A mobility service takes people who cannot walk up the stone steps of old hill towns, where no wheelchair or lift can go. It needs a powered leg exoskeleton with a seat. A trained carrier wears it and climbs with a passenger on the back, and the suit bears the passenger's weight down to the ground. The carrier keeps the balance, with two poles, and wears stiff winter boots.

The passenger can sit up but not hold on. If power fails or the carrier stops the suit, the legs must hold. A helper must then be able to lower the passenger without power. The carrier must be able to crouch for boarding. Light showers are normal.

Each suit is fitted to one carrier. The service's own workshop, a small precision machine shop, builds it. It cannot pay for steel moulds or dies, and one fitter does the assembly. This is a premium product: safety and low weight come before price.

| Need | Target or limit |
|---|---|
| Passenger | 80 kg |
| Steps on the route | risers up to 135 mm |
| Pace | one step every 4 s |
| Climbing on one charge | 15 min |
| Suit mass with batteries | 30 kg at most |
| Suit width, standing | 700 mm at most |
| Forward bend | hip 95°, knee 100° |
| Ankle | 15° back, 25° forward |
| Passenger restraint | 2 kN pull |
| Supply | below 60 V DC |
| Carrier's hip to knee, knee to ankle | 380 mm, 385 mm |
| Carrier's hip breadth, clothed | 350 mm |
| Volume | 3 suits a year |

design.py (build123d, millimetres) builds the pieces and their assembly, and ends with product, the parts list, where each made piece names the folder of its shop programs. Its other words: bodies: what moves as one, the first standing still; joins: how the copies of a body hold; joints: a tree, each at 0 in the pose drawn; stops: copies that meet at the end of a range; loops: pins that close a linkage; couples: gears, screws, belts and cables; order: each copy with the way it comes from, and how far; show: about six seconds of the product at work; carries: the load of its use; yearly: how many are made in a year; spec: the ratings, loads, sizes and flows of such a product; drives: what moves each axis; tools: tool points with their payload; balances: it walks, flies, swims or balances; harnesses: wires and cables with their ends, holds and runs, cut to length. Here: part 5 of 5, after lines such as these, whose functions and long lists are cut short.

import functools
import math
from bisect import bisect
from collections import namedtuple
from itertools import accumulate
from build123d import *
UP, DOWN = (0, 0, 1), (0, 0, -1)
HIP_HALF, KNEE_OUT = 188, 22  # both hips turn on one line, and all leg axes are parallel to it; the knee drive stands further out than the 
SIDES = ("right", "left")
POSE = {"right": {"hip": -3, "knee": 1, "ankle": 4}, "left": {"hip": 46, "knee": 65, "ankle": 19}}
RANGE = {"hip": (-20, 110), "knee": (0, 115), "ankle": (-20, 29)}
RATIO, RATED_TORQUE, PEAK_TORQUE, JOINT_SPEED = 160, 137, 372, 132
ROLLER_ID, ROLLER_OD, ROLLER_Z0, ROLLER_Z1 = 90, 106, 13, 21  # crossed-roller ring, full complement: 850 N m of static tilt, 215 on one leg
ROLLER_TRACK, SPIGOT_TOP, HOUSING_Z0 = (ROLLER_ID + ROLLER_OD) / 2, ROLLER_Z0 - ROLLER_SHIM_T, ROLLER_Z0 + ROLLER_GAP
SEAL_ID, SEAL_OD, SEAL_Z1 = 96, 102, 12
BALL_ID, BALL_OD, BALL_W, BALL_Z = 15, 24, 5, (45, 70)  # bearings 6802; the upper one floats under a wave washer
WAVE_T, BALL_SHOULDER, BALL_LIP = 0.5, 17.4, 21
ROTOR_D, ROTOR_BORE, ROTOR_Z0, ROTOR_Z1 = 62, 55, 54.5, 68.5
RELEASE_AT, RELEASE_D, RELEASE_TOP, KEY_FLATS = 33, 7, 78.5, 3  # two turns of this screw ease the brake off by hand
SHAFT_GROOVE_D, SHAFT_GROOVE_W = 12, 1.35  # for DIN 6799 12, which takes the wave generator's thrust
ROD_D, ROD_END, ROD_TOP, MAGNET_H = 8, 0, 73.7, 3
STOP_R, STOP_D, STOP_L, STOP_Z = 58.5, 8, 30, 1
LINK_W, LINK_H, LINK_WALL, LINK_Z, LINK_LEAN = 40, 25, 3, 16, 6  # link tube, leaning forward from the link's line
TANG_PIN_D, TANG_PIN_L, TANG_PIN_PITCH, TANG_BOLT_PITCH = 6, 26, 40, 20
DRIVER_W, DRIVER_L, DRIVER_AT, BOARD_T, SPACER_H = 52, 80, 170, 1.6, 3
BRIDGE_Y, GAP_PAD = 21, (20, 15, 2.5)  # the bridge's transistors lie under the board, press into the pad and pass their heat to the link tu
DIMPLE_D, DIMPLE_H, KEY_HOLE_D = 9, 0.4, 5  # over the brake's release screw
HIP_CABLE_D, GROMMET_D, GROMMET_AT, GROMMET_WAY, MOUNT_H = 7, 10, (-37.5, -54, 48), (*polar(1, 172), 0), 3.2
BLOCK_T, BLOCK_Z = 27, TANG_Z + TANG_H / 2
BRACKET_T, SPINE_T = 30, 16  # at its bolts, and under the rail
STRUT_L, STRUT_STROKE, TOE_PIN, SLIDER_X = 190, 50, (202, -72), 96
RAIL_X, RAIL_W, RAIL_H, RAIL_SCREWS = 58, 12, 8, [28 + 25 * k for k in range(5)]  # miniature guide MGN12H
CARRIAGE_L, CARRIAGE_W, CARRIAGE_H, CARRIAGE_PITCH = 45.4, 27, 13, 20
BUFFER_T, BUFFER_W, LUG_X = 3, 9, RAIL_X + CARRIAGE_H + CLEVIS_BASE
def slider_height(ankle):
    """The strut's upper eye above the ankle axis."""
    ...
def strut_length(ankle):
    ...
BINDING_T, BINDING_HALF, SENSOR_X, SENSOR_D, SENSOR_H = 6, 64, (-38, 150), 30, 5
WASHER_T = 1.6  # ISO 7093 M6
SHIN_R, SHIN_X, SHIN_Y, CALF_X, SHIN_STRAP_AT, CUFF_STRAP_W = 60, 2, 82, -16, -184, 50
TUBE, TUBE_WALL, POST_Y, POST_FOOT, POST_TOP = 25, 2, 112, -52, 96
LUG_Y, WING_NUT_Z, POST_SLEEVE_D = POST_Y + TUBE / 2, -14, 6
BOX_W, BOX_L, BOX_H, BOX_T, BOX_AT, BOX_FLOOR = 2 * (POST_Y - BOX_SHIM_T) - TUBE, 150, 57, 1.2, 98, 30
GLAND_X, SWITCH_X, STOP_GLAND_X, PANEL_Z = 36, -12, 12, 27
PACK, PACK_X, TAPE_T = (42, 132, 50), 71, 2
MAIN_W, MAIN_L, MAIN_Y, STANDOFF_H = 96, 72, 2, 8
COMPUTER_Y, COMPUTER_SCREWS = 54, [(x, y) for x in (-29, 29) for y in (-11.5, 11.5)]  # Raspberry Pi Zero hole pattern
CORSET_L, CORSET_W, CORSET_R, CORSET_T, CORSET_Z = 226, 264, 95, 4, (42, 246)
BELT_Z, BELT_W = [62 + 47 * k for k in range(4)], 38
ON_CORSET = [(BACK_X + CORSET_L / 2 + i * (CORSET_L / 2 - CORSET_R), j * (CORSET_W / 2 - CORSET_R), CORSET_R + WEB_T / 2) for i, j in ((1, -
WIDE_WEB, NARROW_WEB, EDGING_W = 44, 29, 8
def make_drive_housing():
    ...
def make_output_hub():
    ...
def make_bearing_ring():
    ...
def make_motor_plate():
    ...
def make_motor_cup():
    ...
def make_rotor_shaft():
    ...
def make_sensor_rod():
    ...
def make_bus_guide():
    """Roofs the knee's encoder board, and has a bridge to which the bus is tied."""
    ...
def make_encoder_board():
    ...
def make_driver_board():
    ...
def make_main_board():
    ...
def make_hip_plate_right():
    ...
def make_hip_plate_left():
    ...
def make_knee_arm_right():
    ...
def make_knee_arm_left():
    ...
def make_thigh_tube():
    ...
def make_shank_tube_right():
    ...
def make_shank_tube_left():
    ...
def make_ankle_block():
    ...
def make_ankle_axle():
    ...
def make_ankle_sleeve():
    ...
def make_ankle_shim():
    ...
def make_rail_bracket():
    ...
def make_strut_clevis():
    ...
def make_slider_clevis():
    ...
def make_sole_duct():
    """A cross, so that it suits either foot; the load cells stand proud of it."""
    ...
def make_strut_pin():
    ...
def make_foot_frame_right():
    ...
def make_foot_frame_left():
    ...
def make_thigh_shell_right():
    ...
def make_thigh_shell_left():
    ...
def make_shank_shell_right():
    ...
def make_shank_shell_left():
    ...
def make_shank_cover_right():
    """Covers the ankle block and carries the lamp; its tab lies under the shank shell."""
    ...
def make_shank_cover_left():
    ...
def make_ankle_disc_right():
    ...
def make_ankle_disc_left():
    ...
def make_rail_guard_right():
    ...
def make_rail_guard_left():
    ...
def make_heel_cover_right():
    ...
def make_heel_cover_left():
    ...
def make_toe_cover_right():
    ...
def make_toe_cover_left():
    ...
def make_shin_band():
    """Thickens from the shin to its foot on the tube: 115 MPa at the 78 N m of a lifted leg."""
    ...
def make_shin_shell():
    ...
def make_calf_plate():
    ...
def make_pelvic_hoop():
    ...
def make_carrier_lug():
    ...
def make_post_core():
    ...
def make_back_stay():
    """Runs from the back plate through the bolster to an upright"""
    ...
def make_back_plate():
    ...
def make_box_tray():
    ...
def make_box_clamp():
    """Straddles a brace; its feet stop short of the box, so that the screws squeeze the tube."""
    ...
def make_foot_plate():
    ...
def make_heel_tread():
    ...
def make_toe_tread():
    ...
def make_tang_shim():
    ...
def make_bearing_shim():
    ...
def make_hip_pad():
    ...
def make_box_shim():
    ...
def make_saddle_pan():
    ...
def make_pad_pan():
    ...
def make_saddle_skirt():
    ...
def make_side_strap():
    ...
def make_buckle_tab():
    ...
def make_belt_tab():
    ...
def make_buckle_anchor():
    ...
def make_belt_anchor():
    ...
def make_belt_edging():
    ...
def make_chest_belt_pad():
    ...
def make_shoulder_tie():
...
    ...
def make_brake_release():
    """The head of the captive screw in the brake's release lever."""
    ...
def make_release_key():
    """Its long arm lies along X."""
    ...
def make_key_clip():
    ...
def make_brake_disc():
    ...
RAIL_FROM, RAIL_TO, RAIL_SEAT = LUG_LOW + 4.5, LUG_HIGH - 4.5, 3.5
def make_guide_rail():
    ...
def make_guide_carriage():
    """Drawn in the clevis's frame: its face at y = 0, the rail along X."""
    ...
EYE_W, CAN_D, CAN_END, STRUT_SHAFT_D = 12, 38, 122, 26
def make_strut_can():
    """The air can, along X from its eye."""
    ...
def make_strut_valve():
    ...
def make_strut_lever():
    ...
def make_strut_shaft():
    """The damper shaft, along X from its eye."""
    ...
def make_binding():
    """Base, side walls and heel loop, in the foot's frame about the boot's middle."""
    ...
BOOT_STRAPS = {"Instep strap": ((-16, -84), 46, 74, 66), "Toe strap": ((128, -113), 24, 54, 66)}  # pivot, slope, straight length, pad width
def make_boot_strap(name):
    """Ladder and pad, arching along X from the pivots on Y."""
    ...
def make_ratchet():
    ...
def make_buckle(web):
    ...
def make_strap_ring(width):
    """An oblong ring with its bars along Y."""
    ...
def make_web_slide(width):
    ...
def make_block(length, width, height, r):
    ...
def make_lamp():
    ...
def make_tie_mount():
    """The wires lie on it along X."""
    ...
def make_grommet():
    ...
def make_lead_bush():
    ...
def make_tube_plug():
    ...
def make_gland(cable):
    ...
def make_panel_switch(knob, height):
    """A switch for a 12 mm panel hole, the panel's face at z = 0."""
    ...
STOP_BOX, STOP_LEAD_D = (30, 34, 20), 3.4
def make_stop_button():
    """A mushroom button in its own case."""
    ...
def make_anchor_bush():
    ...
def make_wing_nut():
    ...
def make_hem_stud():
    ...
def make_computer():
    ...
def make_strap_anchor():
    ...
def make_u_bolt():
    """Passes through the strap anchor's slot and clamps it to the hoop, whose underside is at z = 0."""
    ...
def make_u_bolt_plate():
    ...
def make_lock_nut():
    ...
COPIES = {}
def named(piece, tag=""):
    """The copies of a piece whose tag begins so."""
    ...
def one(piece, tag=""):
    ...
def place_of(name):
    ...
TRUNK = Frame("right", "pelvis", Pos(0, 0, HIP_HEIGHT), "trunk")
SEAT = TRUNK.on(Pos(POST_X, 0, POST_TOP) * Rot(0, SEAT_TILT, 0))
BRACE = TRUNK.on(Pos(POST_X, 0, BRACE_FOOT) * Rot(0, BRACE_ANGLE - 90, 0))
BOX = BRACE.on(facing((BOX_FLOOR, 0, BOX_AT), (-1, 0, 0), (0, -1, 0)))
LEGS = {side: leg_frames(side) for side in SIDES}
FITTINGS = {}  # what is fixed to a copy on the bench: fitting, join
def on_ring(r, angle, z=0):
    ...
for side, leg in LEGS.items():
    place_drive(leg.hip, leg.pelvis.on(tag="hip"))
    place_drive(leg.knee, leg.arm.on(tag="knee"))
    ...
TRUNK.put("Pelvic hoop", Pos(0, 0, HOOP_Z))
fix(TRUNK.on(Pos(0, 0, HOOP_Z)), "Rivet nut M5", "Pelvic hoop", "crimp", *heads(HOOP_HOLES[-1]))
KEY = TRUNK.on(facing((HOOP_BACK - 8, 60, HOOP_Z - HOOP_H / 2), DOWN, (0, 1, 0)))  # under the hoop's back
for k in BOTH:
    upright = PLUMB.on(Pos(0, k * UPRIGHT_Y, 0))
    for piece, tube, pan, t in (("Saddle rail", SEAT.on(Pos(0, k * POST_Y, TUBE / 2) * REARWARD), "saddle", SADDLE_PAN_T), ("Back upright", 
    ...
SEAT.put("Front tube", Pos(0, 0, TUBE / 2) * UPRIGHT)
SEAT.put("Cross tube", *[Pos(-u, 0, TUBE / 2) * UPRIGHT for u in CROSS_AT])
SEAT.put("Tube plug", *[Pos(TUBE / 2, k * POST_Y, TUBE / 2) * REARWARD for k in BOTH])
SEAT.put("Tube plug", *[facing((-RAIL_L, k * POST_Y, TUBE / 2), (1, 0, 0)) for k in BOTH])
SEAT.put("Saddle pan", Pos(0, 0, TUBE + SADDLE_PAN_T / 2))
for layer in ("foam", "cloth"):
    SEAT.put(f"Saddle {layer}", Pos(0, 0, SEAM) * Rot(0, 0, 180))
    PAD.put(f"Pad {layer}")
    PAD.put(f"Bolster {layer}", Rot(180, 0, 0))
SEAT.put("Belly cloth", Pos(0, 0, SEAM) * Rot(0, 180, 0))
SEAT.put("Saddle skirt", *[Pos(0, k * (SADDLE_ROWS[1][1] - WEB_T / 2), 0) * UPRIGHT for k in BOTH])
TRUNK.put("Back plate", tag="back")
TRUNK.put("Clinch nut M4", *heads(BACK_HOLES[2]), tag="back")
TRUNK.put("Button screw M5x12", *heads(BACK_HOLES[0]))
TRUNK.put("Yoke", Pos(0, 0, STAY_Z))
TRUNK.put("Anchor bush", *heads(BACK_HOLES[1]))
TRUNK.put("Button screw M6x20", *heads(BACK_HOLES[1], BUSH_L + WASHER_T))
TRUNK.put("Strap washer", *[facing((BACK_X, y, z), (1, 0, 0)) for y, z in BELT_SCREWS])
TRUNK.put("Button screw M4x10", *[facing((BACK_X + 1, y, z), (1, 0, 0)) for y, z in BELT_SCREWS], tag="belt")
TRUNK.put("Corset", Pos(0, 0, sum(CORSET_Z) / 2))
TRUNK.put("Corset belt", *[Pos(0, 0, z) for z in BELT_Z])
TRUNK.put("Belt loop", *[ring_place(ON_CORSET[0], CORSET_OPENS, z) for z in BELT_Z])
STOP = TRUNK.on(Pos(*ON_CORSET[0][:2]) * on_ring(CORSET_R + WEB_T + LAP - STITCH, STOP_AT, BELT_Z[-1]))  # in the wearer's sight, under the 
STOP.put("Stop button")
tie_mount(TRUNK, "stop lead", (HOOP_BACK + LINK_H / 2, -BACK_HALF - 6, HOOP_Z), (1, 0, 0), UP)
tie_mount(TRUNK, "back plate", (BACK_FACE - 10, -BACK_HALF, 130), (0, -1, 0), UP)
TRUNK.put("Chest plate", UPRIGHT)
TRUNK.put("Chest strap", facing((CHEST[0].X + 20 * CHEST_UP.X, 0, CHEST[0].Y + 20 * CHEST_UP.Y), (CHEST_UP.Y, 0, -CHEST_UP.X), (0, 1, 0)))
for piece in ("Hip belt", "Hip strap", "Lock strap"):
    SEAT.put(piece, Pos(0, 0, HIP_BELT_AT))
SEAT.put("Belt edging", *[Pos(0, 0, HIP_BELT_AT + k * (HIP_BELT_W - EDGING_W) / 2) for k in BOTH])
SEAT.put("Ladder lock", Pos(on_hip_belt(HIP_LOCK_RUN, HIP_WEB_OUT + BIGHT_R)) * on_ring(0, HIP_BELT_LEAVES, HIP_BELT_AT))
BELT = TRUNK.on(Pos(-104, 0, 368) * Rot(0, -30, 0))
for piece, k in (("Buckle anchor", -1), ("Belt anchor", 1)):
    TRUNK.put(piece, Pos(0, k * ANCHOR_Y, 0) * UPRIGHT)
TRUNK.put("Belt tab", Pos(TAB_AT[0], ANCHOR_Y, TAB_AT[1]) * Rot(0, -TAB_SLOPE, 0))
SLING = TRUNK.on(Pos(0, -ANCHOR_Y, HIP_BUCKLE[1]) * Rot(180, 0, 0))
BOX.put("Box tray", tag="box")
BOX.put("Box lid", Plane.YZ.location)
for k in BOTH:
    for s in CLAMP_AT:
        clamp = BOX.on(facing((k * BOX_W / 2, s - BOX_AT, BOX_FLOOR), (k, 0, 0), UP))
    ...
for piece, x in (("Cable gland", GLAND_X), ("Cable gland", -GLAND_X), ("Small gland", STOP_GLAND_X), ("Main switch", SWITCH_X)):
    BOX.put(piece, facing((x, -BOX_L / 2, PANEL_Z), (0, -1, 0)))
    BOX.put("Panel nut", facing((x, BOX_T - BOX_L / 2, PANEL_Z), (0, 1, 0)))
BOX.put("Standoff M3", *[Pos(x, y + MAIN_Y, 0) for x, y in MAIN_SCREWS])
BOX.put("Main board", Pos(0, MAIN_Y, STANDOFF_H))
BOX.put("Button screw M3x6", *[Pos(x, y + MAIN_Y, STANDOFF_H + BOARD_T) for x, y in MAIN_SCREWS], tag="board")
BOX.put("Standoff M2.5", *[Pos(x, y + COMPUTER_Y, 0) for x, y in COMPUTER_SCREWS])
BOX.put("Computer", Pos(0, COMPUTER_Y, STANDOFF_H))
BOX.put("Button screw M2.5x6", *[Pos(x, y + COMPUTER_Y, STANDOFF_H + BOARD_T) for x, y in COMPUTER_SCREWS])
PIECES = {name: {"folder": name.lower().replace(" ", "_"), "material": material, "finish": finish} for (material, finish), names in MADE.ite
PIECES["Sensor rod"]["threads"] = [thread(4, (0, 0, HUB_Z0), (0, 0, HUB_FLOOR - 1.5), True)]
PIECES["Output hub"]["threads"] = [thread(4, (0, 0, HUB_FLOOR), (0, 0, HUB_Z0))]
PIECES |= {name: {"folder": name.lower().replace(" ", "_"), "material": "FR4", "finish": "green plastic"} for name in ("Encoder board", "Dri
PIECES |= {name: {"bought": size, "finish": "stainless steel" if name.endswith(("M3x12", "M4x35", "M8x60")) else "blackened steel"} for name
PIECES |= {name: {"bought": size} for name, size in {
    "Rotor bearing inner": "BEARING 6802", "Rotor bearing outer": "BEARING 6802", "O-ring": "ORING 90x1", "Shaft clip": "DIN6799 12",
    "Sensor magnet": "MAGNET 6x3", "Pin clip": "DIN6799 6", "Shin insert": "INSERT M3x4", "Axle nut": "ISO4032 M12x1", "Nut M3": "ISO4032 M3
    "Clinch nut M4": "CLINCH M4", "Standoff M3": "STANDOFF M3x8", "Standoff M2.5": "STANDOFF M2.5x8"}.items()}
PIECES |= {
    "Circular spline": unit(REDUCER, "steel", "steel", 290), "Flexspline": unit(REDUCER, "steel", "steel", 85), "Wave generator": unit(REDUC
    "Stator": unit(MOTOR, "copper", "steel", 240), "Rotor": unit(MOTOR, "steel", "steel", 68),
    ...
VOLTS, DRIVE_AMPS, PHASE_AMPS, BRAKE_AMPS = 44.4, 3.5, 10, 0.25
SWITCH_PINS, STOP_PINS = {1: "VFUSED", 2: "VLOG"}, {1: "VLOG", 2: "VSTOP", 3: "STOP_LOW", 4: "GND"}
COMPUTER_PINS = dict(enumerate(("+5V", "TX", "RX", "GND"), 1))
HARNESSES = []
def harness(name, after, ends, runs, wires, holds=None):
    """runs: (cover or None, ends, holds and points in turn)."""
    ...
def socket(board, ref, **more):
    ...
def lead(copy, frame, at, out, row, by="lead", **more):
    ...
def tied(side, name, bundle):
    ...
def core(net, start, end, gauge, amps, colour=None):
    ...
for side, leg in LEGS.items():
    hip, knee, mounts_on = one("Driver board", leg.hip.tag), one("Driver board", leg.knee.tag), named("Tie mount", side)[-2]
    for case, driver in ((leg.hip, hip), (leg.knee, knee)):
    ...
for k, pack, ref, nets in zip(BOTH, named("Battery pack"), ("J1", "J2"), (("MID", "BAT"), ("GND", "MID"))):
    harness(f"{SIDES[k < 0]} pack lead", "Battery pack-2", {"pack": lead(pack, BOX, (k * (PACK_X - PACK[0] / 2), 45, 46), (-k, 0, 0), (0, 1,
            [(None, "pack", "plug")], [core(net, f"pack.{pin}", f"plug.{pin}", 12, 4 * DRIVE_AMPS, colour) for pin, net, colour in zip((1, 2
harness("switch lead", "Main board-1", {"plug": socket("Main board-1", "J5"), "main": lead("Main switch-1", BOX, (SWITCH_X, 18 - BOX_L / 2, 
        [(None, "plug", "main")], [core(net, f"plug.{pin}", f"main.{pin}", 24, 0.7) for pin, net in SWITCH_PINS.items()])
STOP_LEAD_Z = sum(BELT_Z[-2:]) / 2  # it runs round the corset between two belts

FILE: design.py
FLANK = [TRUNK.on(Pos(*corner[:2]) * on_ring(CORSET_R + STOP_LEAD_D / 2, angle, STOP_LEAD_Z)) for corner, angle in ((ON_CORSET[3], -140), (ON_CORSET[3], -92))]
harness("stop lead", "Stop button-1", {"plug": socket("Main board-1", "J7", fitted_in_place=True), "stop": lead("Stop button-1", STOP, (-STOP_BOX[0] / 2, -8, 5), (-1, 0, 0), (0, 1, 0), pitch=1.5)},
        [(None, "plug", "gland"), ("sleeve", "gland", TRUNK.point(-195, -40, -40), "hoop", "plate", "back", TRUNK.point(-35, -124, STOP_LEAD_Z), "flank", "stop")],
        [core(net, f"plug.{pin}", f"stop.{pin}", 26, 0.4) for pin, net in STOP_PINS.items()],
        {"gland": {"by": "Small gland-1", "at": BOX.point(STOP_GLAND_X, -BOX_L / 2 - 7, PANEL_Z), "along": BOX.way(0, -1, 0)}, "hoop": tied("right", "stop lead", STOP_LEAD_D), "plate": tied("right", "back plate", STOP_LEAD_D),
         **{name: {"by": "tape", "on": "Corset-1", "at": frame.point(0, 0, 0), "along": frame.way(1, 0, 0)} for name, frame in zip(("back", "flank"), FLANK)}})
harness("computer lead", "Main board-1", {"plug": socket("Main board-1", "J6"), "computer": lead("Computer-1", BOX, (14, COMPUTER_Y, STANDOFF_H + BOARD_T + 6), UP, (1, 0, 0), "JST PH 4")},
        [(None, "plug", "computer")], [core(net, f"plug.{pin}", f"computer.{pin}", 26, 0.4) for pin, net in COMPUTER_PINS.items()])


def placed(piece, shape):
    return [copy.place * shape for copy in COPIES[piece]]


if __name__ == "__main__":
    assembly = Compound(children=[
        *placed("Drive housing", make_drive_housing()),  # Drive housing
        *placed("Roller outer ring", make_ring(ROLLER_TRACK, ROLLER_OD, ROLLER_Z0, ROLLER_Z1, 0.4)),  # Roller outer ring
        *placed("Bearing ring", make_bearing_ring()),  # Bearing ring
        *placed("Lip seal", make_ring(SEAL_ID - 0.3, SEAL_OD + 0.2, SEAL_Z1 - 3, SEAL_Z1, 0.4)),  # Lip seal
        *placed("Circular spline", make_circular_spline()),  # Circular spline
        *placed("Motor plate", make_motor_plate()),  # Motor plate
        *placed("Stator", make_stator()),  # Stator
        *placed("Brake", make_brake()),  # Brake
        *placed("Brake disc", make_brake_disc()),  # Brake disc
        *placed("Brake release", make_brake_release()),  # Brake release
        *placed("Release seal", make_ring(RELEASE_D - 0.2, 10, 0, 1.5, 0.4)),  # Release seal
        *placed("Release key", make_release_key()),  # Release key
        *placed("Key clip", make_key_clip()),  # Key clip
        *placed("Key plug", make_ring(0, KEY_HOLE_D + 0.3, -3, 0, 0.2)),  # Key plug
        *placed("Gap pad", make_block(*GAP_PAD, 0.5)),  # Gap pad
        *placed("Hip pad", make_hip_pad()),  # Hip pad
        *placed("Motor cup", make_motor_cup()),  # Motor cup
        *placed("Output hub", make_output_hub()),  # Output hub
        *placed("Roller inner ring", make_ring(ROLLER_ID, ROLLER_TRACK - 0.1, ROLLER_Z0, ROLLER_Z1, 0.4)),  # Roller inner ring
        *placed("Flexspline", make_flexspline()),  # Flexspline
        *placed("Sensor rod", make_sensor_rod()),  # Sensor rod
        *placed("Rotor shaft", make_rotor_shaft()),  # Rotor shaft
        *placed("Rotor", make_ring(ROTOR_BORE, ROTOR_D, ROTOR_Z0, ROTOR_Z1, 0.4)),  # Rotor
        *placed("Wave generator", make_wave_generator()),  # Wave generator
        *placed("Rotor bearing inner", make_ball_ring(outer=False)),  # Rotor bearing inner
        *placed("Rotor bearing outer", make_ball_ring(outer=True)),  # Rotor bearing outer
        *placed("Wave washer", make_ring(20, BALL_OD - 0.2, 0, WAVE_T)),  # Wave washer
        *placed("Shaft clip", make_e_clip(SHAFT_GROOVE_D, 23, 1.3)),  # Shaft clip
        *placed("Tang shim", make_tang_shim()),  # Tang shim
        *placed("Bearing shim", make_bearing_shim()),  # Bearing shim
        *placed("Spring pin", make_ring(3.6, TANG_PIN_D + 0.04, -(LINK_H + TANG_PIN_L) / 2, (TANG_PIN_L - LINK_H) / 2, 0.4)),  # Spring pin
        *placed("Bus guide", make_bus_guide()),  # Bus guide
        *placed("Lead bush", make_lead_bush()),  # Lead bush
        *placed("O-ring", make_o_ring()),  # O-ring
        *placed("Stop pin", make_ring(0, STOP_D + 0.015, 0, STOP_L)),  # Stop pin
        *placed("Encoder board", make_encoder_board()),  # Encoder board
        *placed("Driver board", make_driver_board()),  # Driver board
        *placed("Board spacer", make_ring(3.2, 6, 0, SPACER_H)),  # Board spacer
        *placed("Sensor magnet", make_ring(0, 6, 0, MAGNET_H)),  # Sensor magnet
        *placed("Sunk screw M5x10", make_screw("ISO10642 M5x10")),  # Sunk screw M5x10
        *placed("Cap screw M5x10", make_screw("ISO4762 M5x10")),  # Cap screw M5x10
        *placed("Sunk screw M3x10", make_screw("ISO10642 M3x10")),  # Sunk screw M3x10
        *placed("Cap screw M4x20", make_screw("ISO4762 M4x20")),  # Cap screw M4x20
        *placed("Cap screw M3x12", make_screw("ISO4762 M3x12")),  # Cap screw M3x12
        *placed("Button screw M2.5x4", make_screw("ISO7380 M2.5x4")),  # Button screw M2.5x4
        *placed("Button screw M3x8", make_screw("ISO7380 M3x8")),  # Button screw M3x8
        *placed("Shell screw", make_screw("ISO4762 M3x8")),  # Shell screw
        *placed("Hip plate right", make_hip_plate_right()),  # Hip plate right
        *placed("Button screw M8x20", make_screw("ISO7380 M8x20")),  # Button screw M8x20
        *placed("Thigh tube", make_thigh_tube()),  # Thigh tube
        *placed("Button screw M6x16", make_screw("ISO7380 M6x16")),  # Button screw M6x16
        *placed("Large washer", make_ring(6.4, 18, 0, WASHER_T)),  # Large washer
        *placed("Knee arm right", make_knee_arm_right()),  # Knee arm right
        *placed("Thigh shell right", make_thigh_shell_right()),  # Thigh shell right
        *placed("Thigh cuff", make_thigh_cuff()),  # Thigh cuff
        *placed("Thigh pad", make_thigh_pad()),  # Thigh pad
        *placed("Thigh strap", make_thigh_strap()),  # Thigh strap
        *placed("Ring strap", make_ring_strap()),  # Ring strap
        *placed("Button screw M6x20", make_screw("ISO7380 M6x20")),  # Button screw M6x20
        *placed("Strap loop", make_strap_ring(CUFF_STRAP_W)),  # Strap loop
        *placed("Skin sensor", make_block(18, 36, 5, 4)),  # Skin sensor
        *placed("Shank tube right", make_shank_tube_right()),  # Shank tube right
        *placed("Rivet nut M5", make_rivet_nut(5)),  # Rivet nut M5
        *placed("Shank shell right", make_shank_shell_right()),  # Shank shell right
        *placed("Shank cover right", make_shank_cover_right()),  # Shank cover right
        *placed("Button screw M3x6", make_screw("ISO7380 M3x6")),  # Button screw M3x6
        *placed("Lamp", make_lamp()),  # Lamp
        *placed("Shin band", make_shin_band()),  # Shin band
        *placed("Button screw M5x20", make_screw("ISO7380 M5x20")),  # Button screw M5x20
        *placed("Shin insert", make_ring(3, 4, -4, 0)),  # Shin insert
        *placed("Shin shell", make_shin_shell()),  # Shin shell
        *placed("Shin pad", make_shin_pad()),  # Shin pad
        *placed("Shin strap", make_shin_strap()),  # Shin strap
        *placed("Strap tail", make_strap_tail()),  # Strap tail
        *placed("Calf plate", make_calf_plate()),  # Calf plate
        *placed("Calf pad", make_calf_pad()),  # Calf pad
        *placed("Ankle block", make_ankle_block()),  # Ankle block
        *placed("Ankle bearing outer", make_taper_ring(outer=True)),  # Ankle bearing outer
        *placed("Ankle bearing inner", make_taper_ring(outer=False)),  # Ankle bearing inner
        *placed("Ankle sleeve", make_ankle_sleeve()),  # Ankle sleeve
        *placed("Ankle disc right", make_ankle_disc_right()),  # Ankle disc right
        *placed("Rail bracket", make_rail_bracket()),  # Rail bracket
        *placed("Button screw M6x45", make_screw("ISO7380 M6x45")),  # Button screw M6x45
        *placed("Guide rail", make_guide_rail()),  # Guide rail
        *placed("Cap screw M3x8", make_screw("ISO4762 M3x8")),  # Cap screw M3x8
        *placed("Rail guard right", make_rail_guard_right()),  # Rail guard right
        *placed("Guide carriage", make_guide_carriage()),  # Guide carriage
        *placed("Strut clevis", make_strut_clevis()),  # Strut clevis
        *placed("Slider clevis", make_slider_clevis()),  # Slider clevis
        *placed("Buffer", make_block(BUFFER_W, SPINE_T, BUFFER_T, 1)),  # Buffer
        *placed("Strut pin", make_strut_pin()),  # Strut pin
        *placed("Pin clip", make_e_clip(6, 12, 0.7)),  # Pin clip
        *placed("Strut can", make_strut_can()),  # Strut can
        *placed("Strut lever", make_strut_lever()),  # Strut lever
        *placed("Strut valve", make_strut_valve()),  # Strut valve
        *placed("Strut dial", make_ring(0, 9, 0, 4)),  # Strut dial
        *placed("Strut shaft", make_strut_shaft()),  # Strut shaft
        *placed("Foot frame right", make_foot_frame_right()),  # Foot frame right
        *placed("Ankle axle", make_ankle_axle()),  # Ankle axle
        *placed("Ankle shim", make_ankle_shim()),  # Ankle shim
        *placed("Axle nut", make_nut(12, 18, 10.8, 1.3)),  # Axle nut
        *placed("Cap screw M3x16", make_screw("ISO4762 M3x16")),  # Cap screw M3x16
        *placed("Heel cover right", make_heel_cover_right()),  # Heel cover right
        *placed("Toe cover right", make_toe_cover_right()),  # Toe cover right
        *placed("Foot plate", make_foot_plate()),  # Foot plate
        *placed("Heel tread", make_heel_tread()),  # Heel tread
        *placed("Toe tread", make_toe_tread()),  # Toe tread
        *placed("Binding", make_binding()),  # Binding
        *placed("Sunk screw M6x12", make_screw("ISO10642 M6x12")),  # Sunk screw M6x12
        *placed("Sole sensor", make_ring(0, SENSOR_D, 0, SENSOR_H)),  # Sole sensor
        *placed("Sole duct", make_sole_duct()),  # Sole duct
        *placed("Instep strap", make_boot_strap("Instep strap")),  # Instep strap
        *placed("Ratchet", make_ratchet()),  # Ratchet
        *placed("Toe strap", make_boot_strap("Toe strap")),  # Toe strap
        *placed("Grommet", make_grommet()),  # Grommet
        *placed("Tie mount", make_tie_mount()),  # Tie mount
        *placed("Carrier lug", make_carrier_lug()),  # Carrier lug
        *placed("Carrier post", make_carrier_post()),  # Carrier post
        *placed("Post core", make_post_core()),  # Post core
        *placed("Tube plug", make_tube_plug()),  # Tube plug
        *placed("Button screw M8x60", make_screw("ISO7380 M8x60")),  # Button screw M8x60
        *placed("Lock nut M8", make_lock_nut()),  # Lock nut M8
        *placed("Shoulder strap", make_shoulder_strap()),  # Shoulder strap
        *placed("Shoulder web", make_shoulder_web()),  # Shoulder web
        *placed("Web slide", make_web_slide(NARROW_WEB)),  # Web slide
        *placed("Yoke", make_yoke()),  # Yoke
        *placed("Anchor bush", make_anchor_bush()),  # Anchor bush
        *placed("Wing nut", make_wing_nut()),  # Wing nut
        *placed("Post sleeve", make_ring(4.3, POST_SLEEVE_D, 0, TUBE)),  # Post sleeve
        *placed("Hem stud", make_hem_stud()),  # Hem stud
        *placed("Strap washer", make_ring(4.3, 12, 0, 1)),  # Strap washer
        *placed("Button screw M4x10", make_screw("ISO7380 M4x10")),  # Button screw M4x10
        *placed("Small buckle", make_buckle(NARROW_WEB)),  # Small buckle
        *placed("Narrow eye", make_narrow_eye()),  # Narrow eye
        *placed("Shoulder tie", make_shoulder_tie()),  # Shoulder tie
        *placed("Strap anchor", make_strap_anchor()),  # Strap anchor
        *placed("Hip plate left", make_hip_plate_left()),  # Hip plate left
        *placed("Knee arm left", make_knee_arm_left()),  # Knee arm left
        *placed("Thigh shell left", make_thigh_shell_left()),  # Thigh shell left
        *placed("Shank tube left", make_shank_tube_left()),  # Shank tube left
        *placed("Shank shell left", make_shank_shell_left()),  # Shank shell left
        *placed("Shank cover left", make_shank_cover_left()),  # Shank cover left
        *placed("Ankle disc left", make_ankle_disc_left()),  # Ankle disc left
        *placed("Rail guard left", make_rail_guard_left()),  # Rail guard left
        *placed("Foot frame left", make_foot_frame_left()),  # Foot frame left
        *placed("Heel cover left", make_heel_cover_left()),  # Heel cover left
        *placed("Toe cover left", make_toe_cover_left()),  # Toe cover left
        *placed("Pelvic hoop", make_pelvic_hoop()),  # Pelvic hoop
        *placed("Saddle brace", make_saddle_brace()),  # Saddle brace
        *placed("Saddle rail", make_saddle_rail()),  # Saddle rail
        *placed("Rivet nut M4", make_rivet_nut(4)),  # Rivet nut M4
        *placed("Back upright", make_back_upright()),  # Back upright
        *placed("Pad tube", make_pad_tube()),  # Pad tube
        *placed("Back stay", make_back_stay()),  # Back stay
        *placed("Button screw M5x12", make_screw("ISO7380 M5x12")),  # Button screw M5x12
        *placed("Front tube", make_front_tube()),  # Front tube
        *placed("Cross tube", make_cross_tube()),  # Cross tube
        *placed("Saddle pan", make_saddle_pan()),  # Saddle pan
        *placed("Pad pan", make_pad_pan()),  # Pad pan
        *placed("Saddle foam", make_saddle_foam()),  # Saddle foam
        *placed("Pad foam", make_pad_foam()),  # Pad foam
        *placed("Bolster foam", make_bolster_foam()),  # Bolster foam
        *placed("Saddle cloth", make_saddle_cloth()),  # Saddle cloth
        *placed("Pad cloth", make_pad_cloth()),  # Pad cloth
        *placed("Bolster cloth", make_bolster_cloth()),  # Bolster cloth
        *placed("Belly cloth", make_belly_cloth()),  # Belly cloth
        *placed("Saddle skirt", make_saddle_skirt()),  # Saddle skirt
        *placed("Back plate", make_back_plate()),  # Back plate
        *placed("Clinch nut M4", make_clinch_nut(4, 5.4, 7.9, 2)),  # Clinch nut M4
        *placed("Corset", make_corset()),  # Corset
        *placed("Corset belt", make_corset_belt()),  # Corset belt
        *placed("Belt loop", make_strap_ring(BELT_W)),  # Belt loop
        *placed("Chest plate", make_chest_plate()),  # Chest plate
        *placed("Chest strap", make_chest_strap()),  # Chest strap
        *placed("Hip belt", make_hip_belt()),  # Hip belt

        *placed("Hip strap", make_hip_strap()),  # Hip strap
        *placed("Lock strap", make_lock_strap()),  # Lock strap
        *placed("Ladder lock", make_strap_ring(NARROW_WEB)),  # Ladder lock
        *placed("Belt tab", make_belt_tab()),  # Belt tab
        *placed("Chest belt", make_chest_belt()),  # Chest belt
        *placed("Chest belt pad", make_chest_belt_pad()),  # Chest belt pad
        *placed("Buckle", make_buckle(WIDE_WEB)),  # Buckle
        *placed("Wide eye", make_wide_eye()),  # Wide eye
        *placed("Side strap", make_side_strap()),  # Side strap
        *placed("Buckle tab", make_buckle_tab()),  # Buckle tab
        *placed("Buckle anchor", make_buckle_anchor()),  # Buckle anchor
        *placed("Belt anchor", make_belt_anchor()),  # Belt anchor
        *placed("Belt edging", make_belt_edging()),  # Belt edging
        *placed("U-bolt", make_u_bolt()),  # U-bolt
        *placed("U-bolt plate", make_u_bolt_plate()),  # U-bolt plate
        *placed("Nut M3", make_nut(3, 5.5, 2.4)),  # Nut M3
        *placed("Box tray", make_box_tray()),  # Box tray
        *placed("Box lid", make_box_lid()),  # Box lid
        *placed("Box clamp", make_box_clamp()),  # Box clamp
        *placed("Box shim", make_box_shim()),  # Box shim
        *placed("Button screw M4x35", make_screw("ISO7380 M4x35")),  # Button screw M4x35
        *placed("Clinch nut M3", make_clinch_nut(3, 4.2, 6.3, 1.5)),  # Clinch nut M3
        *placed("Pack tape", make_block(38, 120, TAPE_T, 2)),  # Pack tape
        *placed("Battery pack", make_block(*PACK, 4)),  # Battery pack
        *placed("Pack pad", make_block(30, 100, BOX_H - BOX_T - TAPE_T - PACK[2], 2)),  # Pack pad
        *placed("Cable gland", make_gland(HIP_CABLE_D)),  # Cable gland
        *placed("Small gland", make_gland(STOP_LEAD_D)),  # Small gland
        *placed("Panel nut", make_nut(12, 18, 6)),  # Panel nut
        *placed("Main switch", make_panel_switch(12, 11)),  # Main switch
        *placed("Stop button", make_stop_button()),  # Stop button
        *placed("Standoff M3", make_ring(3, 4.2, 0, STANDOFF_H)),  # Standoff M3
        *placed("Main board", make_main_board()),  # Main board
        *placed("Standoff M2.5", make_ring(2.5, 4.2, 0, STANDOFF_H)),  # Standoff M2.5
        *placed("Computer", make_computer()),  # Computer
        *placed("Button screw M2.5x6", make_screw("ISO7380 M2.5x6")),  # Button screw M2.5x6
    ])


# ---------------------------------------------------------------- how it moves, holds and goes together
BODIES = {"pelvis": []}
for copy in (c for listed in COPIES.values() for c in listed):
    BODIES.setdefault(copy.body, []).append(copy.name)
JOINTS, COUPLES, DRIVES, STOPS, LOOPS, JOINS, ORDER = [], [], [], [], [], [], []


def step(copies, way=None, travel=80):
    return {"put": copies if isinstance(copies, list) else [copies], **({"from": list(way), "travel": travel} if way else {})}


def wrapped(copies):
    return {"put": copies, "in_place": "tied"}


def threaded(slides, straps):
    """Rings and slides go on before their webbing is doubled back."""
    return [{"put": [slide], "along": strap} for slide, strap in zip(slides, straps)]


def along_own_axis(names, travel=20):
    return [step(name, [round(v, 6) for v in Plane(place_of(name)).z_dir], travel) for name in names]


def fittings(*hosts):
    return along_own_axis([name for host in hosts for name, _ in FITTINGS[host]])


def group(name, *steps):
    return {"group": name, "steps": list(steps)}


def join(how, tag, *pairs):
    JOINS.extend([a, one(other, tag), how] for piece, other in pairs for a in named(piece, tag))


def drive_steps(case):
    """One drive, from its output bearing to its encoder board."""
    tag, out, back = case.tag, case.way(*UP), case.way(*DOWN)

    def add_on(way, *pieces):
        return [step(named(piece, tag), way) for piece in pieces]
    low, high = map(list, zip(named("Rotor bearing inner", tag), named("Rotor bearing outer", tag)))
    lower_seal, upper_seal = named("O-ring", tag)
    join("press", tag, ("Rotor bearing inner", "Rotor shaft"), ("Wave generator", "Rotor shaft"), ("Lip seal", "Bearing ring"), ("Stop pin", "Drive housing"), ("Lead bush", "Motor cup"), ("Release seal", "Brake release"))  # the wave generator is a transition fit that its flat and clip hold, the pin has retaining compound too, and the bush has barbs
    join("glue", tag, ("Stator", "Motor cup"), ("Rotor", "Rotor shaft"), ("Sensor magnet", "Sensor rod"))
    JOINS.append([low[1], one("Motor plate", tag), "press"])
    return [
        group(f"{tag} output", *add_on(None, "Output hub"), step([one("Roller inner ring", tag), one("Roller outer ring", tag)], back)),
        group(f"{tag} seal", *add_on(None, "Bearing ring"), *add_on(back, "Lip seal")),
        group(f"{tag} shaft", *add_on(None, "Rotor shaft"), *add_on(out, "Rotor"), step(high, out), step(low, back), *add_on(back, "Motor plate", "Wave generator"),
              step(named("Shaft clip", tag), case.way(-1, 0, 0), 30)),
        group(f"{tag} stator", *add_on(None, "Motor cup"), step([one(piece, tag) for piece in ("Brake", "Brake disc", "Brake release")], back), step(named("Sunk screw M3x10", f"{tag} brake"), out), *add_on(out, "Release seal"), *add_on(back, "Stator"), *along_own_axis(named("Lead bush", tag))),
        group(f"{tag} drive", *add_on(None, "Drive housing"), *fittings(one("Drive housing", tag)), *add_on(back, "Stop pin"), step(f"@{tag} output", back), step(f"@{tag} seal", back), step(named("Sunk screw M3x10", f"{tag} ring"), back),
              *add_on(out, "Flexspline", "Cap screw M5x10", "Sensor rod", "Sensor magnet"), step(lower_seal, out), *add_on(out, "Circular spline"), step(upper_seal, out), step(f"@{tag} shaft", out), *add_on(out, "Wave washer"),
              step(f"@{tag} stator", out), *add_on(out, "Cap screw M4x20", "Encoder board", "Button screw M2.5x4"))]


def board_steps(case):
    out = case.way(*UP)
    return [step(named("Board spacer", case.tag) + named("Gap pad", case.tag), out), step(named("Driver board", case.tag), out), step(named("Button screw M3x8", f"{case.tag} driver"), out)]


def hinge(name, on, moves, at, axis, span=None, **more):
    JOINTS.append({"name": name, "type": "hinge", "on": on, "moves": moves, "at": at, "axis": axis, **({"range": [round(v, 3) for v in span]} if span else {}), **more})


for side, leg in LEGS.items():
    pose, out, back = POSE[side], leg.thigh.way(*UP), leg.thigh.way(*DOWN)
    forward, backward = (out, back) if side == "right" else (back, out)
    for name, case, upper, axis, disc in (("hip", leg.hip, leg.pelvis, forward, "Hip plate"), ("knee", leg.knee, leg.thigh, backward, "Knee arm")):
        tag, span = case.tag, [a - pose[name] for a in RANGE[name]]
        hinge(tag, upper.body, case.body, case.point(0, 0, ROLLER_Z0), axis, span)
        hinge(f"{tag} rotor", case.body, f"{tag} rotor", case.point(0, 0, ROTOR_Z0), axis)
        COUPLES.append({"follows": f"{tag} rotor", "drive": tag, "ratio": RATIO, "between": [one("Wave generator", tag), one("Flexspline", tag)], "unit": True})
        DRIVES.append({"joint": tag, "by": [one("Stator", tag), one("Rotor", tag)], "rated": RATED_TORQUE, "peak": PEAK_TORQUE, "speed": JOINT_SPEED, "brake": True})
        STOPS += [{"joint": tag, "at": a, "between": [one("Stop pin", tag), one(f"{disc} {side}")]} for a in span]
    span = [a - pose["ankle"] for a in RANGE["ankle"]]
    travel = [slider_height(a) - slider_height(pose["ankle"]) for a in RANGE["ankle"]]
    stroke = [strut_length(pose["ankle"]) - STRUT_L + s for s in (0, STRUT_STROKE)]
    # Slider and strut take the ankle's range in turn: the slider runs while the strut is topped out, and the strut gives once the slider is on its upper buffer.
    # The wearer's foot sets them, and the strut's air keeps the slider up.
    hinge(f"{side} ankle", leg.shank.body, leg.foot.body, leg.ankle.point(0, 0, KNEE_OUT + BLOCK_Z), forward, span, holds_by="hand")
    hinge(f"{side} slider", leg.shank.body, leg.slider.body, leg.slider.point(0, 0, 0), leg.ankle.way(0, 1, 0), travel, type="slide", holds_by=[one("Strut shaft", side), one("Strut can", side)], after={f"{side} strut": stroke[0]})
    hinge(f"{side} strut eye", leg.slider.body, leg.can.body, leg.can.point(0, 0, 0), forward)
    hinge(f"{side} strut", leg.can.body, leg.shaft.body, leg.can.point(CAN_END, 0, 0), leg.can.way(-1, 0, 0), stroke, type="slide", after={f"{side} slider": travel[1]})
    LOOPS.append({"between": [leg.shaft.body, leg.foot.body], "at": leg.shaft.point(0, 0, 0), "axis": forward})
    STOPS += [{"joint": f"{side} slider", "at": s, "between": [one("Slider clevis", side), buffer]} for s, buffer in zip(travel, named("Buffer", side))]
    STOPS += [{"joint": f"{side} strut", "at": s, "between": [one("Strut shaft", side), one("Strut can", side)]} for s in stroke]

    JOINS += [[pin, tube, "press"] for tag, tube in (("hoop", "Pelvic hoop-1"), ("hip", one("Thigh tube", side)), ("knee", f"Shank tube {side}-1")) for pin in named("Spring pin", f"{side} {tag}")]
    join("press", side, ("Ankle bearing outer", "Ankle block"), ("Shin insert", "Shin shell"))  # the inserts are knurled and set hot
    # The lamp snaps in by clips of its own
    join("glue", side, ("Heel tread", "Foot plate"), ("Toe tread", "Foot plate"), ("Sole sensor", "Binding"), ("Sole duct", "Binding"), ("Thigh pad", "Thigh cuff"), ("Thigh strap", "Thigh cuff"), ("Ring strap", "Thigh cuff"),
         ("Shin pad", "Shin shell"), ("Calf pad", "Calf plate"), ("Shin strap", "Shin shell"), ("Calf plate", "Shin strap"), ("Lamp", f"Shank cover {side}"), ("Hip pad", f"Hip plate {side}"))
    JOINS += [[sensor, one(strap, side), "sew"] for sensor, strap in zip(named("Skin sensor", side), ["Ring strap"] * 2 + ["Thigh strap"] * 2)]

    JOINS += [[mount, one(base, tag), "glue"] for mount, (base, tag) in zip(named("Tie mount", side), [("Thigh tube", side)] * 3 + [(f"Shank tube {side}", side)] * 2 + [("Binding", side)])]
    JOINS += [[pad, one(tube, side), "glue"] for pad, tube in zip(named("Gap pad", side), ("Thigh tube", f"Shank tube {side}"))]
    JOINS += [[plug, f"{shell} {side}-1", "press"] for plug, shell in zip(named("Key plug", side), ("Thigh shell", "Shank shell"))]
    join("snap", side, ("Grommet", f"Thigh shell {side}"))

    def fit(piece, way=None, tag="", travel=80):
        return step(named(piece.format(side), f"{side} {tag}".strip()), way, travel)
    front, rear, above, below = leg.shank.way(1, 0, 0), leg.shank.way(-1, 0, 0), UP, DOWN
    inner, outer = map(list, zip(named("Ankle bearing inner", side), named("Ankle bearing outer", side)))
    radial = [step(name, Plane(place_of(name)).z_dir) for name in named("Shin insert", side) + named("Button screw M3x8", f"{side} shin")]
    ORDER += [
        *drive_steps(leg.hip), *drive_steps(leg.knee),
        group(f"{side} shin cuff", fit("Shin shell"), *radial[:4], fit("Shin band", front), *radial[4:]),
        group(f"{side} foot unit", fit("Foot plate"), fit("Foot frame {}", above), fit("Button screw M6x16", below, "sole"), fit("Strut clevis", above, "toe"), fit("Cap screw M3x16", above), fit("Heel tread", below), fit("Toe tread", below),
              fit("Ankle axle", back), step(named("Ankle shim", side)[0], out),
              step([name for piece in ("Binding", *BOOT_STRAPS, "Ratchet") for name in named(piece, side)], leg.foot.way(0, 0.3, -1), 200), fit("Sunk screw M6x12", above, travel=20),
              fit("Sole sensor", above, travel=10), step(named("Tie mount", side)[-1], leg.foot.way(-1, 0, 0.03))),
        group(f"{side} ankle unit", fit("Ankle block"), *fittings(one("Ankle block", side)), step(inner, back), fit("Ankle sleeve", out), step(outer, out), fit("Rail bracket", back), fit("Button screw M6x45", back),
              step([one("Guide rail", side), one("Guide carriage", side)], front),
              *[step(named("Cap screw M3x8", side)[first:first + 3], front) | {"aside": {one("Guide carriage", side): [v * (parked - slider_height(pose["ankle"])) for v in leg.shank.way(0, 1, 0)]}}
                for first, parked in ((0, RAIL_TO - CARRIAGE_L / 2 - 2), (3, RAIL_SCREWS[1]))],
              fit("Buffer", front), fit("Slider clevis", front), fit("Cap screw M3x12", front, "slider")),
        group(f"{side} leg", step(f"@{side} knee drive"), fit("Bus guide", out), fit("Button screw M3x8", out, "knee guide"), fit("Bearing shim", back, "knee"), fit("Knee arm {}", back), fit("Sunk screw M5x10", back, "knee"), *fittings(f"Knee arm {side}-1"),
              fit("Thigh tube", leg.hip.way(0, 1, 0), travel=120), step(f"@{side} hip drive", leg.hip.way(0, 1, 0)), fit("Bearing shim", back, "hip"), fit("Hip plate {}", back), fit("Sunk screw M5x10", back, "hip"), *fittings(f"Hip plate {side}-1"),
              fit("Shank tube {}", leg.knee.way(0, -1, 0)), *fittings(f"Shank tube {side}-1"), step(f"@{side} ankle unit", leg.knee.way(0, -1, 0), 200),
              fit("Spring pin", back, "hip", 40), fit("Spring pin", back, "knee", 40), fit("Thigh cuff", back), fit("Large washer", back, travel=20),
              step(named("Button screw M6x16", f"{side} hip") + named("Button screw M6x20", side) + named("Button screw M6x16", f"{side} knee"), back, 30), *board_steps(leg.hip), *board_steps(leg.knee),
              step(f"@{side} foot unit", back), step(named("Ankle shim", side)[1], out), fit("Axle nut", out), fit("Rail guard {}", front), fit("Button screw M3x8", out, "guard"),
              step([one(piece, side) for piece in ("Strut can", "Strut shaft", "Strut lever", "Strut valve", "Strut dial")], leg.can.way(0, 1, 0)), fit("Strut pin", out),
              fit("Pin clip", front, "slider", 20), fit("Pin clip", above, "toe", 20), step(f"@{side} shin cuff", back), fit("Button screw M5x20", back, travel=20),
              *along_own_axis(named("Tie mount", side)[:-1], 8), fit("Ankle disc {}", out), fit("Button screw M3x8", out, "disc"), fit("Shank cover {}", out), fit("Button screw M3x6", out), fit("Lamp", rear),
              fit("Heel cover {}", out), fit("Toe cover {}", out), fit("Button screw M3x8", out, "foot"),
              {"put": named("Sole duct", side), "path": [[0, 0, SENSOR_H + 0.5], [260 * v for v in leg.foot.way(1, 0, 0)]]})]

SEAT_UP, SEAT_BACK, SEAT_FRONT, BOX_OUT, AHEAD = SEAT.way(*UP), SEAT.way(-1, 0, 0), SEAT.way(1, 0, 0), BOX.way(*UP), (1, 0, 0)

# TIG welds, dressed flush under the pans and otherwise left as welded; the lugs are tacked with the carrier bolted between them.
for post, brace, rail, upright, head, stay, lug in zip(*map(named, ("Carrier post", "Saddle brace", "Saddle rail", "Back upright", "Pad tube", "Back stay", "Carrier lug"))):
    JOINS += [[a, b, "weld"] for a, b in ((post, rail), (brace, post), (brace, rail), *[(rail, cross) for cross in named("Cross tube")], (rail, "Front tube-1"), (upright, "Front tube-1"), (head, upright), (stay, upright), (lug, "Pelvic hoop-1"))]
JOINS += [[plug, tube, "press"] for plug, tube in zip(named("Tube plug"), named("Carrier post") + 2 * named("Saddle rail"))]
join("press", "trunk", *[(piece, "Box tray") for piece in ("Clinch nut M3", "Standoff M3", "Standoff M2.5")])
join("press", "trunk box", ("Clinch nut M4", "Box tray"))
join("press", "trunk back", ("Clinch nut M4", "Back plate"))
JOINS += [[fitting, host, how] for host, fixed in FITTINGS.items() for fitting, how in fixed]
JOINS += [[core, post, "glue"] for core, post in zip(named("Post core"), named("Carrier post"))]
JOINS += [[pack, tape, "glue"] for pack, tape in zip(named("Battery pack"), named("Pack tape"))]  # hook and loop: the packs pull off for charging
join("glue", "trunk", ("Pack pad", "Box lid"), ("Hem stud", "Saddle cloth"), ("Saddle foam", "Saddle pan"), ("Pad foam", "Pad pan"), ("Bolster foam", "Pad foam"),
     *[(f"{name} cloth", f"{name} foam") for name in ("Saddle", "Pad", "Bolster")])
join("sew", "trunk", ("Belly cloth", "Saddle cloth"), ("Saddle skirt", "Saddle cloth"), ("Bolster cloth", "Pad cloth"), ("Corset belt", "Corset"), ("Chest plate", "Corset"), ("Chest strap", "Chest plate"),
     ("Chest belt", "Yoke"), ("Chest belt pad", "Chest belt"), ("Side strap", "Hip belt"), ("Hip strap", "Hip belt"), ("Belt edging", "Hip belt"), ("Lock strap", "Belt tab"))
JOINS += [[a, b, "sew"] for a, b in (("Strap tail-1", "Shin strap-1"), ("Strap tail-2", "Thigh strap-2"), *zip(named("Shoulder web"), named("Shoulder strap")), *[(strap, "Yoke-1") for strap in named("Shoulder strap")])]
JOINS += [[a, b, "glue"] for a, b in (("Stop button-1", named("Corset belt")[-1]), ("Key clip-1", "Pelvic hoop-1"), *zip(named("Tie mount", "trunk"), ("Pelvic hoop-1", "Back plate-1")))]
JOINS.append(["Release key-1", "Key clip-1", "clamp"])
EYES = [("Wide eye-1", "Yoke-1")]
for side in SIDES:
    EYES += [(eye, one("Shoulder tie", side)) for eye in named("Narrow eye", side)]
for eye, strap in EYES:
    JOINS.append([eye, strap, "sew"])  # each eye is linked with its buckle or anchor, whose bar it shuts in

ORDER += [
    group("carrier frame", step("Front tube-1"), step("Saddle rail-1", (0, -1, 0)), step(named("Cross tube"), SEAT_UP), step("Saddle rail-2", (0, 1, 0)), step(named("Carrier post"), DOWN),
          step(named("Saddle brace"), BOX_OUT), step(named("Back upright"), SEAT_UP), step(named("Pad tube"), SEAT_UP), step(named("Back stay"), AHEAD)),
    group("carrier", step("@carrier frame"), step(named("Post core"), DOWN, 130), step(named("Tube plug")[:2], DOWN), step(named("Tube plug")[2:4], SEAT_FRONT), step(named("Tube plug")[4:], SEAT_BACK),
          *fittings(*named("Saddle rail"), *named("Back upright"), *named("Pad tube")), step("Saddle pan-1", UP), step(named("Button screw M4x10", "trunk saddle"), SEAT_UP),
          step("Saddle foam-1", UP), step("Saddle cloth-1", UP), step("Belly cloth-1", SEAT.way(*DOWN)), step("Saddle skirt-1", (0, -1, 0)), step("Saddle skirt-2", (0, 1, 0)), *along_own_axis(named("Hem stud")),
          step("Pad pan-1", SEAT_BACK), *along_own_axis(named("Button screw M4x10", "trunk pad")), step("Pad foam-1", SEAT_BACK, 120), step("Pad cloth-1", SEAT_BACK, 160), step("Bolster foam-1", SEAT_FRONT, 120), step("Bolster cloth-1", SEAT_FRONT, 160)),
    group("box", step("Box tray-1"), *along_own_axis(named("Clinch nut M3") + named("Clinch nut M4", "trunk box")), step(named("Standoff M3") + named("Standoff M2.5"), BOX.way(*DOWN)), *fittings("Box tray-1"),
          *along_own_axis(named("Cable gland") + ["Small gland-1", "Main switch-1"] + named("Panel nut"), 30), step(["Main board-1", "Computer-1"], BOX_OUT),
          step(named("Button screw M3x6", "trunk board") + named("Button screw M2.5x6"), BOX_OUT), step(named("Battery pack"), BOX_OUT)),
    *[group(f"{side} tie anchor", step(one("U-bolt", side)), *threaded(named("Strap anchor", side), named("U-bolt", side))) for side in SIDES],
    group("lid", step("Box lid-1"), step(named("Pack pad"), BOX.way(*DOWN))),
    group("back", step("Back plate-1"), step(named("Clinch nut M4", "trunk back"), (-1, 0, 0))),
    step("Pelvic hoop-1"), step(named("Carrier lug"), (-1, 0, 0)), *fittings("Pelvic hoop-1"), *[step(f"@{side} tie anchor", UP, 100) for side in SIDES], step(named("U-bolt plate"), DOWN), step(named("Nut M3"), DOWN),
    step("@back", UP), *along_own_axis(named("Tie mount", "trunk") + ["Key clip-1", "Release key-1"]), step(named("Button screw M5x12"), UP, 20),
    step("@carrier", (-1, 0, 0), 400), step("Yoke-1", AHEAD), step("Buckle anchor-1", (0, -1, 0)), step("Belt anchor-1", (0, 1, 0)),
    *along_own_axis(named("Anchor bush") + named("Button screw M6x20", "trunk")), *along_own_axis(named("Button screw M8x60") + named("Lock nut M8"), 60),
    *along_own_axis(named("Post sleeve") + named("Button screw M4x35", SIDES) + named("Wing nut"), 40), step("@box", BOX_OUT), *along_own_axis(named("Box clamp") + named("Button screw M4x35", "trunk"), 50)]
for side, leg in LEGS.items():
    ORDER += [step(f"@{side} leg", leg.pelvis.way(1, 0, 0)), step(named("Spring pin", f"{side} hoop"), leg.pelvis.way(*UP), 40), step(named("Button screw M8x20", side), leg.pelvis.way(*UP), 30),
              step(named("Hip pad", side), leg.pelvis.way(*DOWN), 30)]
for side, leg in LEGS.items():
    out = leg.thigh.way(*UP)
    ORDER += [step(named("Thigh pad", side), leg.thigh.way(1, 0, 0), 40), step(named("Shin pad", side), leg.shank.way(-1, 0, 0), 40), wrapped(named("Thigh strap", side) + named("Ring strap", side) + named("Shin strap", side)),
              step(named("Calf plate", side), leg.shank.way(1, 0, 0), 30), step(named("Calf pad", side), leg.shank.way(-1, 0, 0), 20), *threaded(named("Strap loop", side), named("Thigh strap", side) + named("Shin strap", side)),
              *along_own_axis(named("Skin sensor", side)),
              step(f"Shank shell {side}-1", out, 120), step(f"Thigh shell {side}-1", out, 120), step(named("Shell screw", side), out, 120), *along_own_axis(named("Grommet", side) + named("Key plug", side))]
ORDER += [
    wrapped(named("Strap tail")), group("corset", step("Corset-1"), wrapped(named("Corset belt")), *threaded(named("Belt loop"), named("Corset belt"))),
    step("@corset", UP, 220), step(named("Strap washer"), AHEAD, 20), step(named("Button screw M4x10", "trunk belt"), AHEAD, 20),
    step("Chest plate-1", AHEAD), step("Chest strap-1", AHEAD), *along_own_axis(["Stop button-1"]), step("@lid", BOX_OUT), *along_own_axis(named("Button screw M3x6", "trunk lid"), 10),
    wrapped(named("Shoulder strap")), wrapped(named("Shoulder web")), *threaded(named("Web slide") + named("Small buckle"), 2 * named("Shoulder web")),
    wrapped(["Chest belt-1"]), step("Chest belt pad-1", (0, 1, 0)), wrapped(["Belt tab-1"]), wrapped(["Lock strap-1"]), *threaded(["Buckle-1", "Ladder lock-1"], ["Chest belt-1", "Lock strap-1"]), wrapped(["Hip strap-1"]), wrapped(["Hip belt-1"]),
    wrapped(named("Belt edging")), wrapped(["Side strap-1"]), *threaded(["Buckle-2", "Buckle tab-1", "Wide eye-1"], ["Side strap-1", "Buckle anchor-1", "Buckle-1"]), wrapped(named("Narrow eye")), wrapped(named("Shoulder tie"))]


def joint_values(hip, knee, ankle):
    """The ankle turns by its slider and its strut."""
    return {"hip": hip, "knee": knee, "slider": slider_height(ankle), "strut": -strut_length(ankle)}


def stride(right, left, seconds):
    """Both legs to these angles of hip, knee and ankle."""
    return {"move": {f"{side} {name}": round(value - joint_values(**POSE[side])[name], 3) for side, angles in zip(SIDES, (right, left)) for name, value in joint_values(*angles).items()}, "seconds": seconds}


# The passenger's centre of mass lies 100 off the pad: 370 behind the hips and 420 above them. A drive gives 0.115 N m/A x 160 x 0.75: 137 N m at 10 A, 372 at 27. Its brake holds 3.2 x 160 = 512.
# Hips: upright they share 310 N m with the carrier, on their brakes; one brake holds that 1.65 times. Walking, the wearer leans 25 to 30 degrees, and the standing hip takes 130 to 100.
# Knee: at the start of the step up as drawn it takes 300 to 356 N m, with all the weight on it and a lean of 30 degrees; 230 once the load is over the foot, and none when it is straight.
SITS = TRUNK.point(-370, 0, 420)
product = {
    "name": "Carrying exoskeleton with saddle",
    "yearly": 3,
    "pieces": PIECES,
    "bodies": BODIES,
    "joins": JOINS,
    "joints": JOINTS,
    "stops": STOPS,
    "loops": LOOPS,
    "couples": COUPLES,
    "drives": DRIVES,
    "tools": [{"on": "Saddle pan-1", "at": SITS, "payload_kg": 80}],
    "carries": [{"on": named("Saddle rail"), "newtons": 800}],
    "balances": True,  # its wearer keeps it upright
    "order": ORDER,
    "harnesses": HARNESSES,
    "show": [stride((20, 75, -10), (18, 34, 16), 1), stride((75, 95, 10), (-3, 1, 4), 1), stride((46, 71, 25), (-3, 1, 4), 0.8),
             stride((18, 34, 16), (20, 75, -10), 1), stride((-3, 1, 4), (75, 95, 10), 1), stride((-3, 1, 4), (46, 71, 25), 0.8)],
    "spec": {"grams": 23500, "volts": VOLTS},  # the mass is an estimate
}
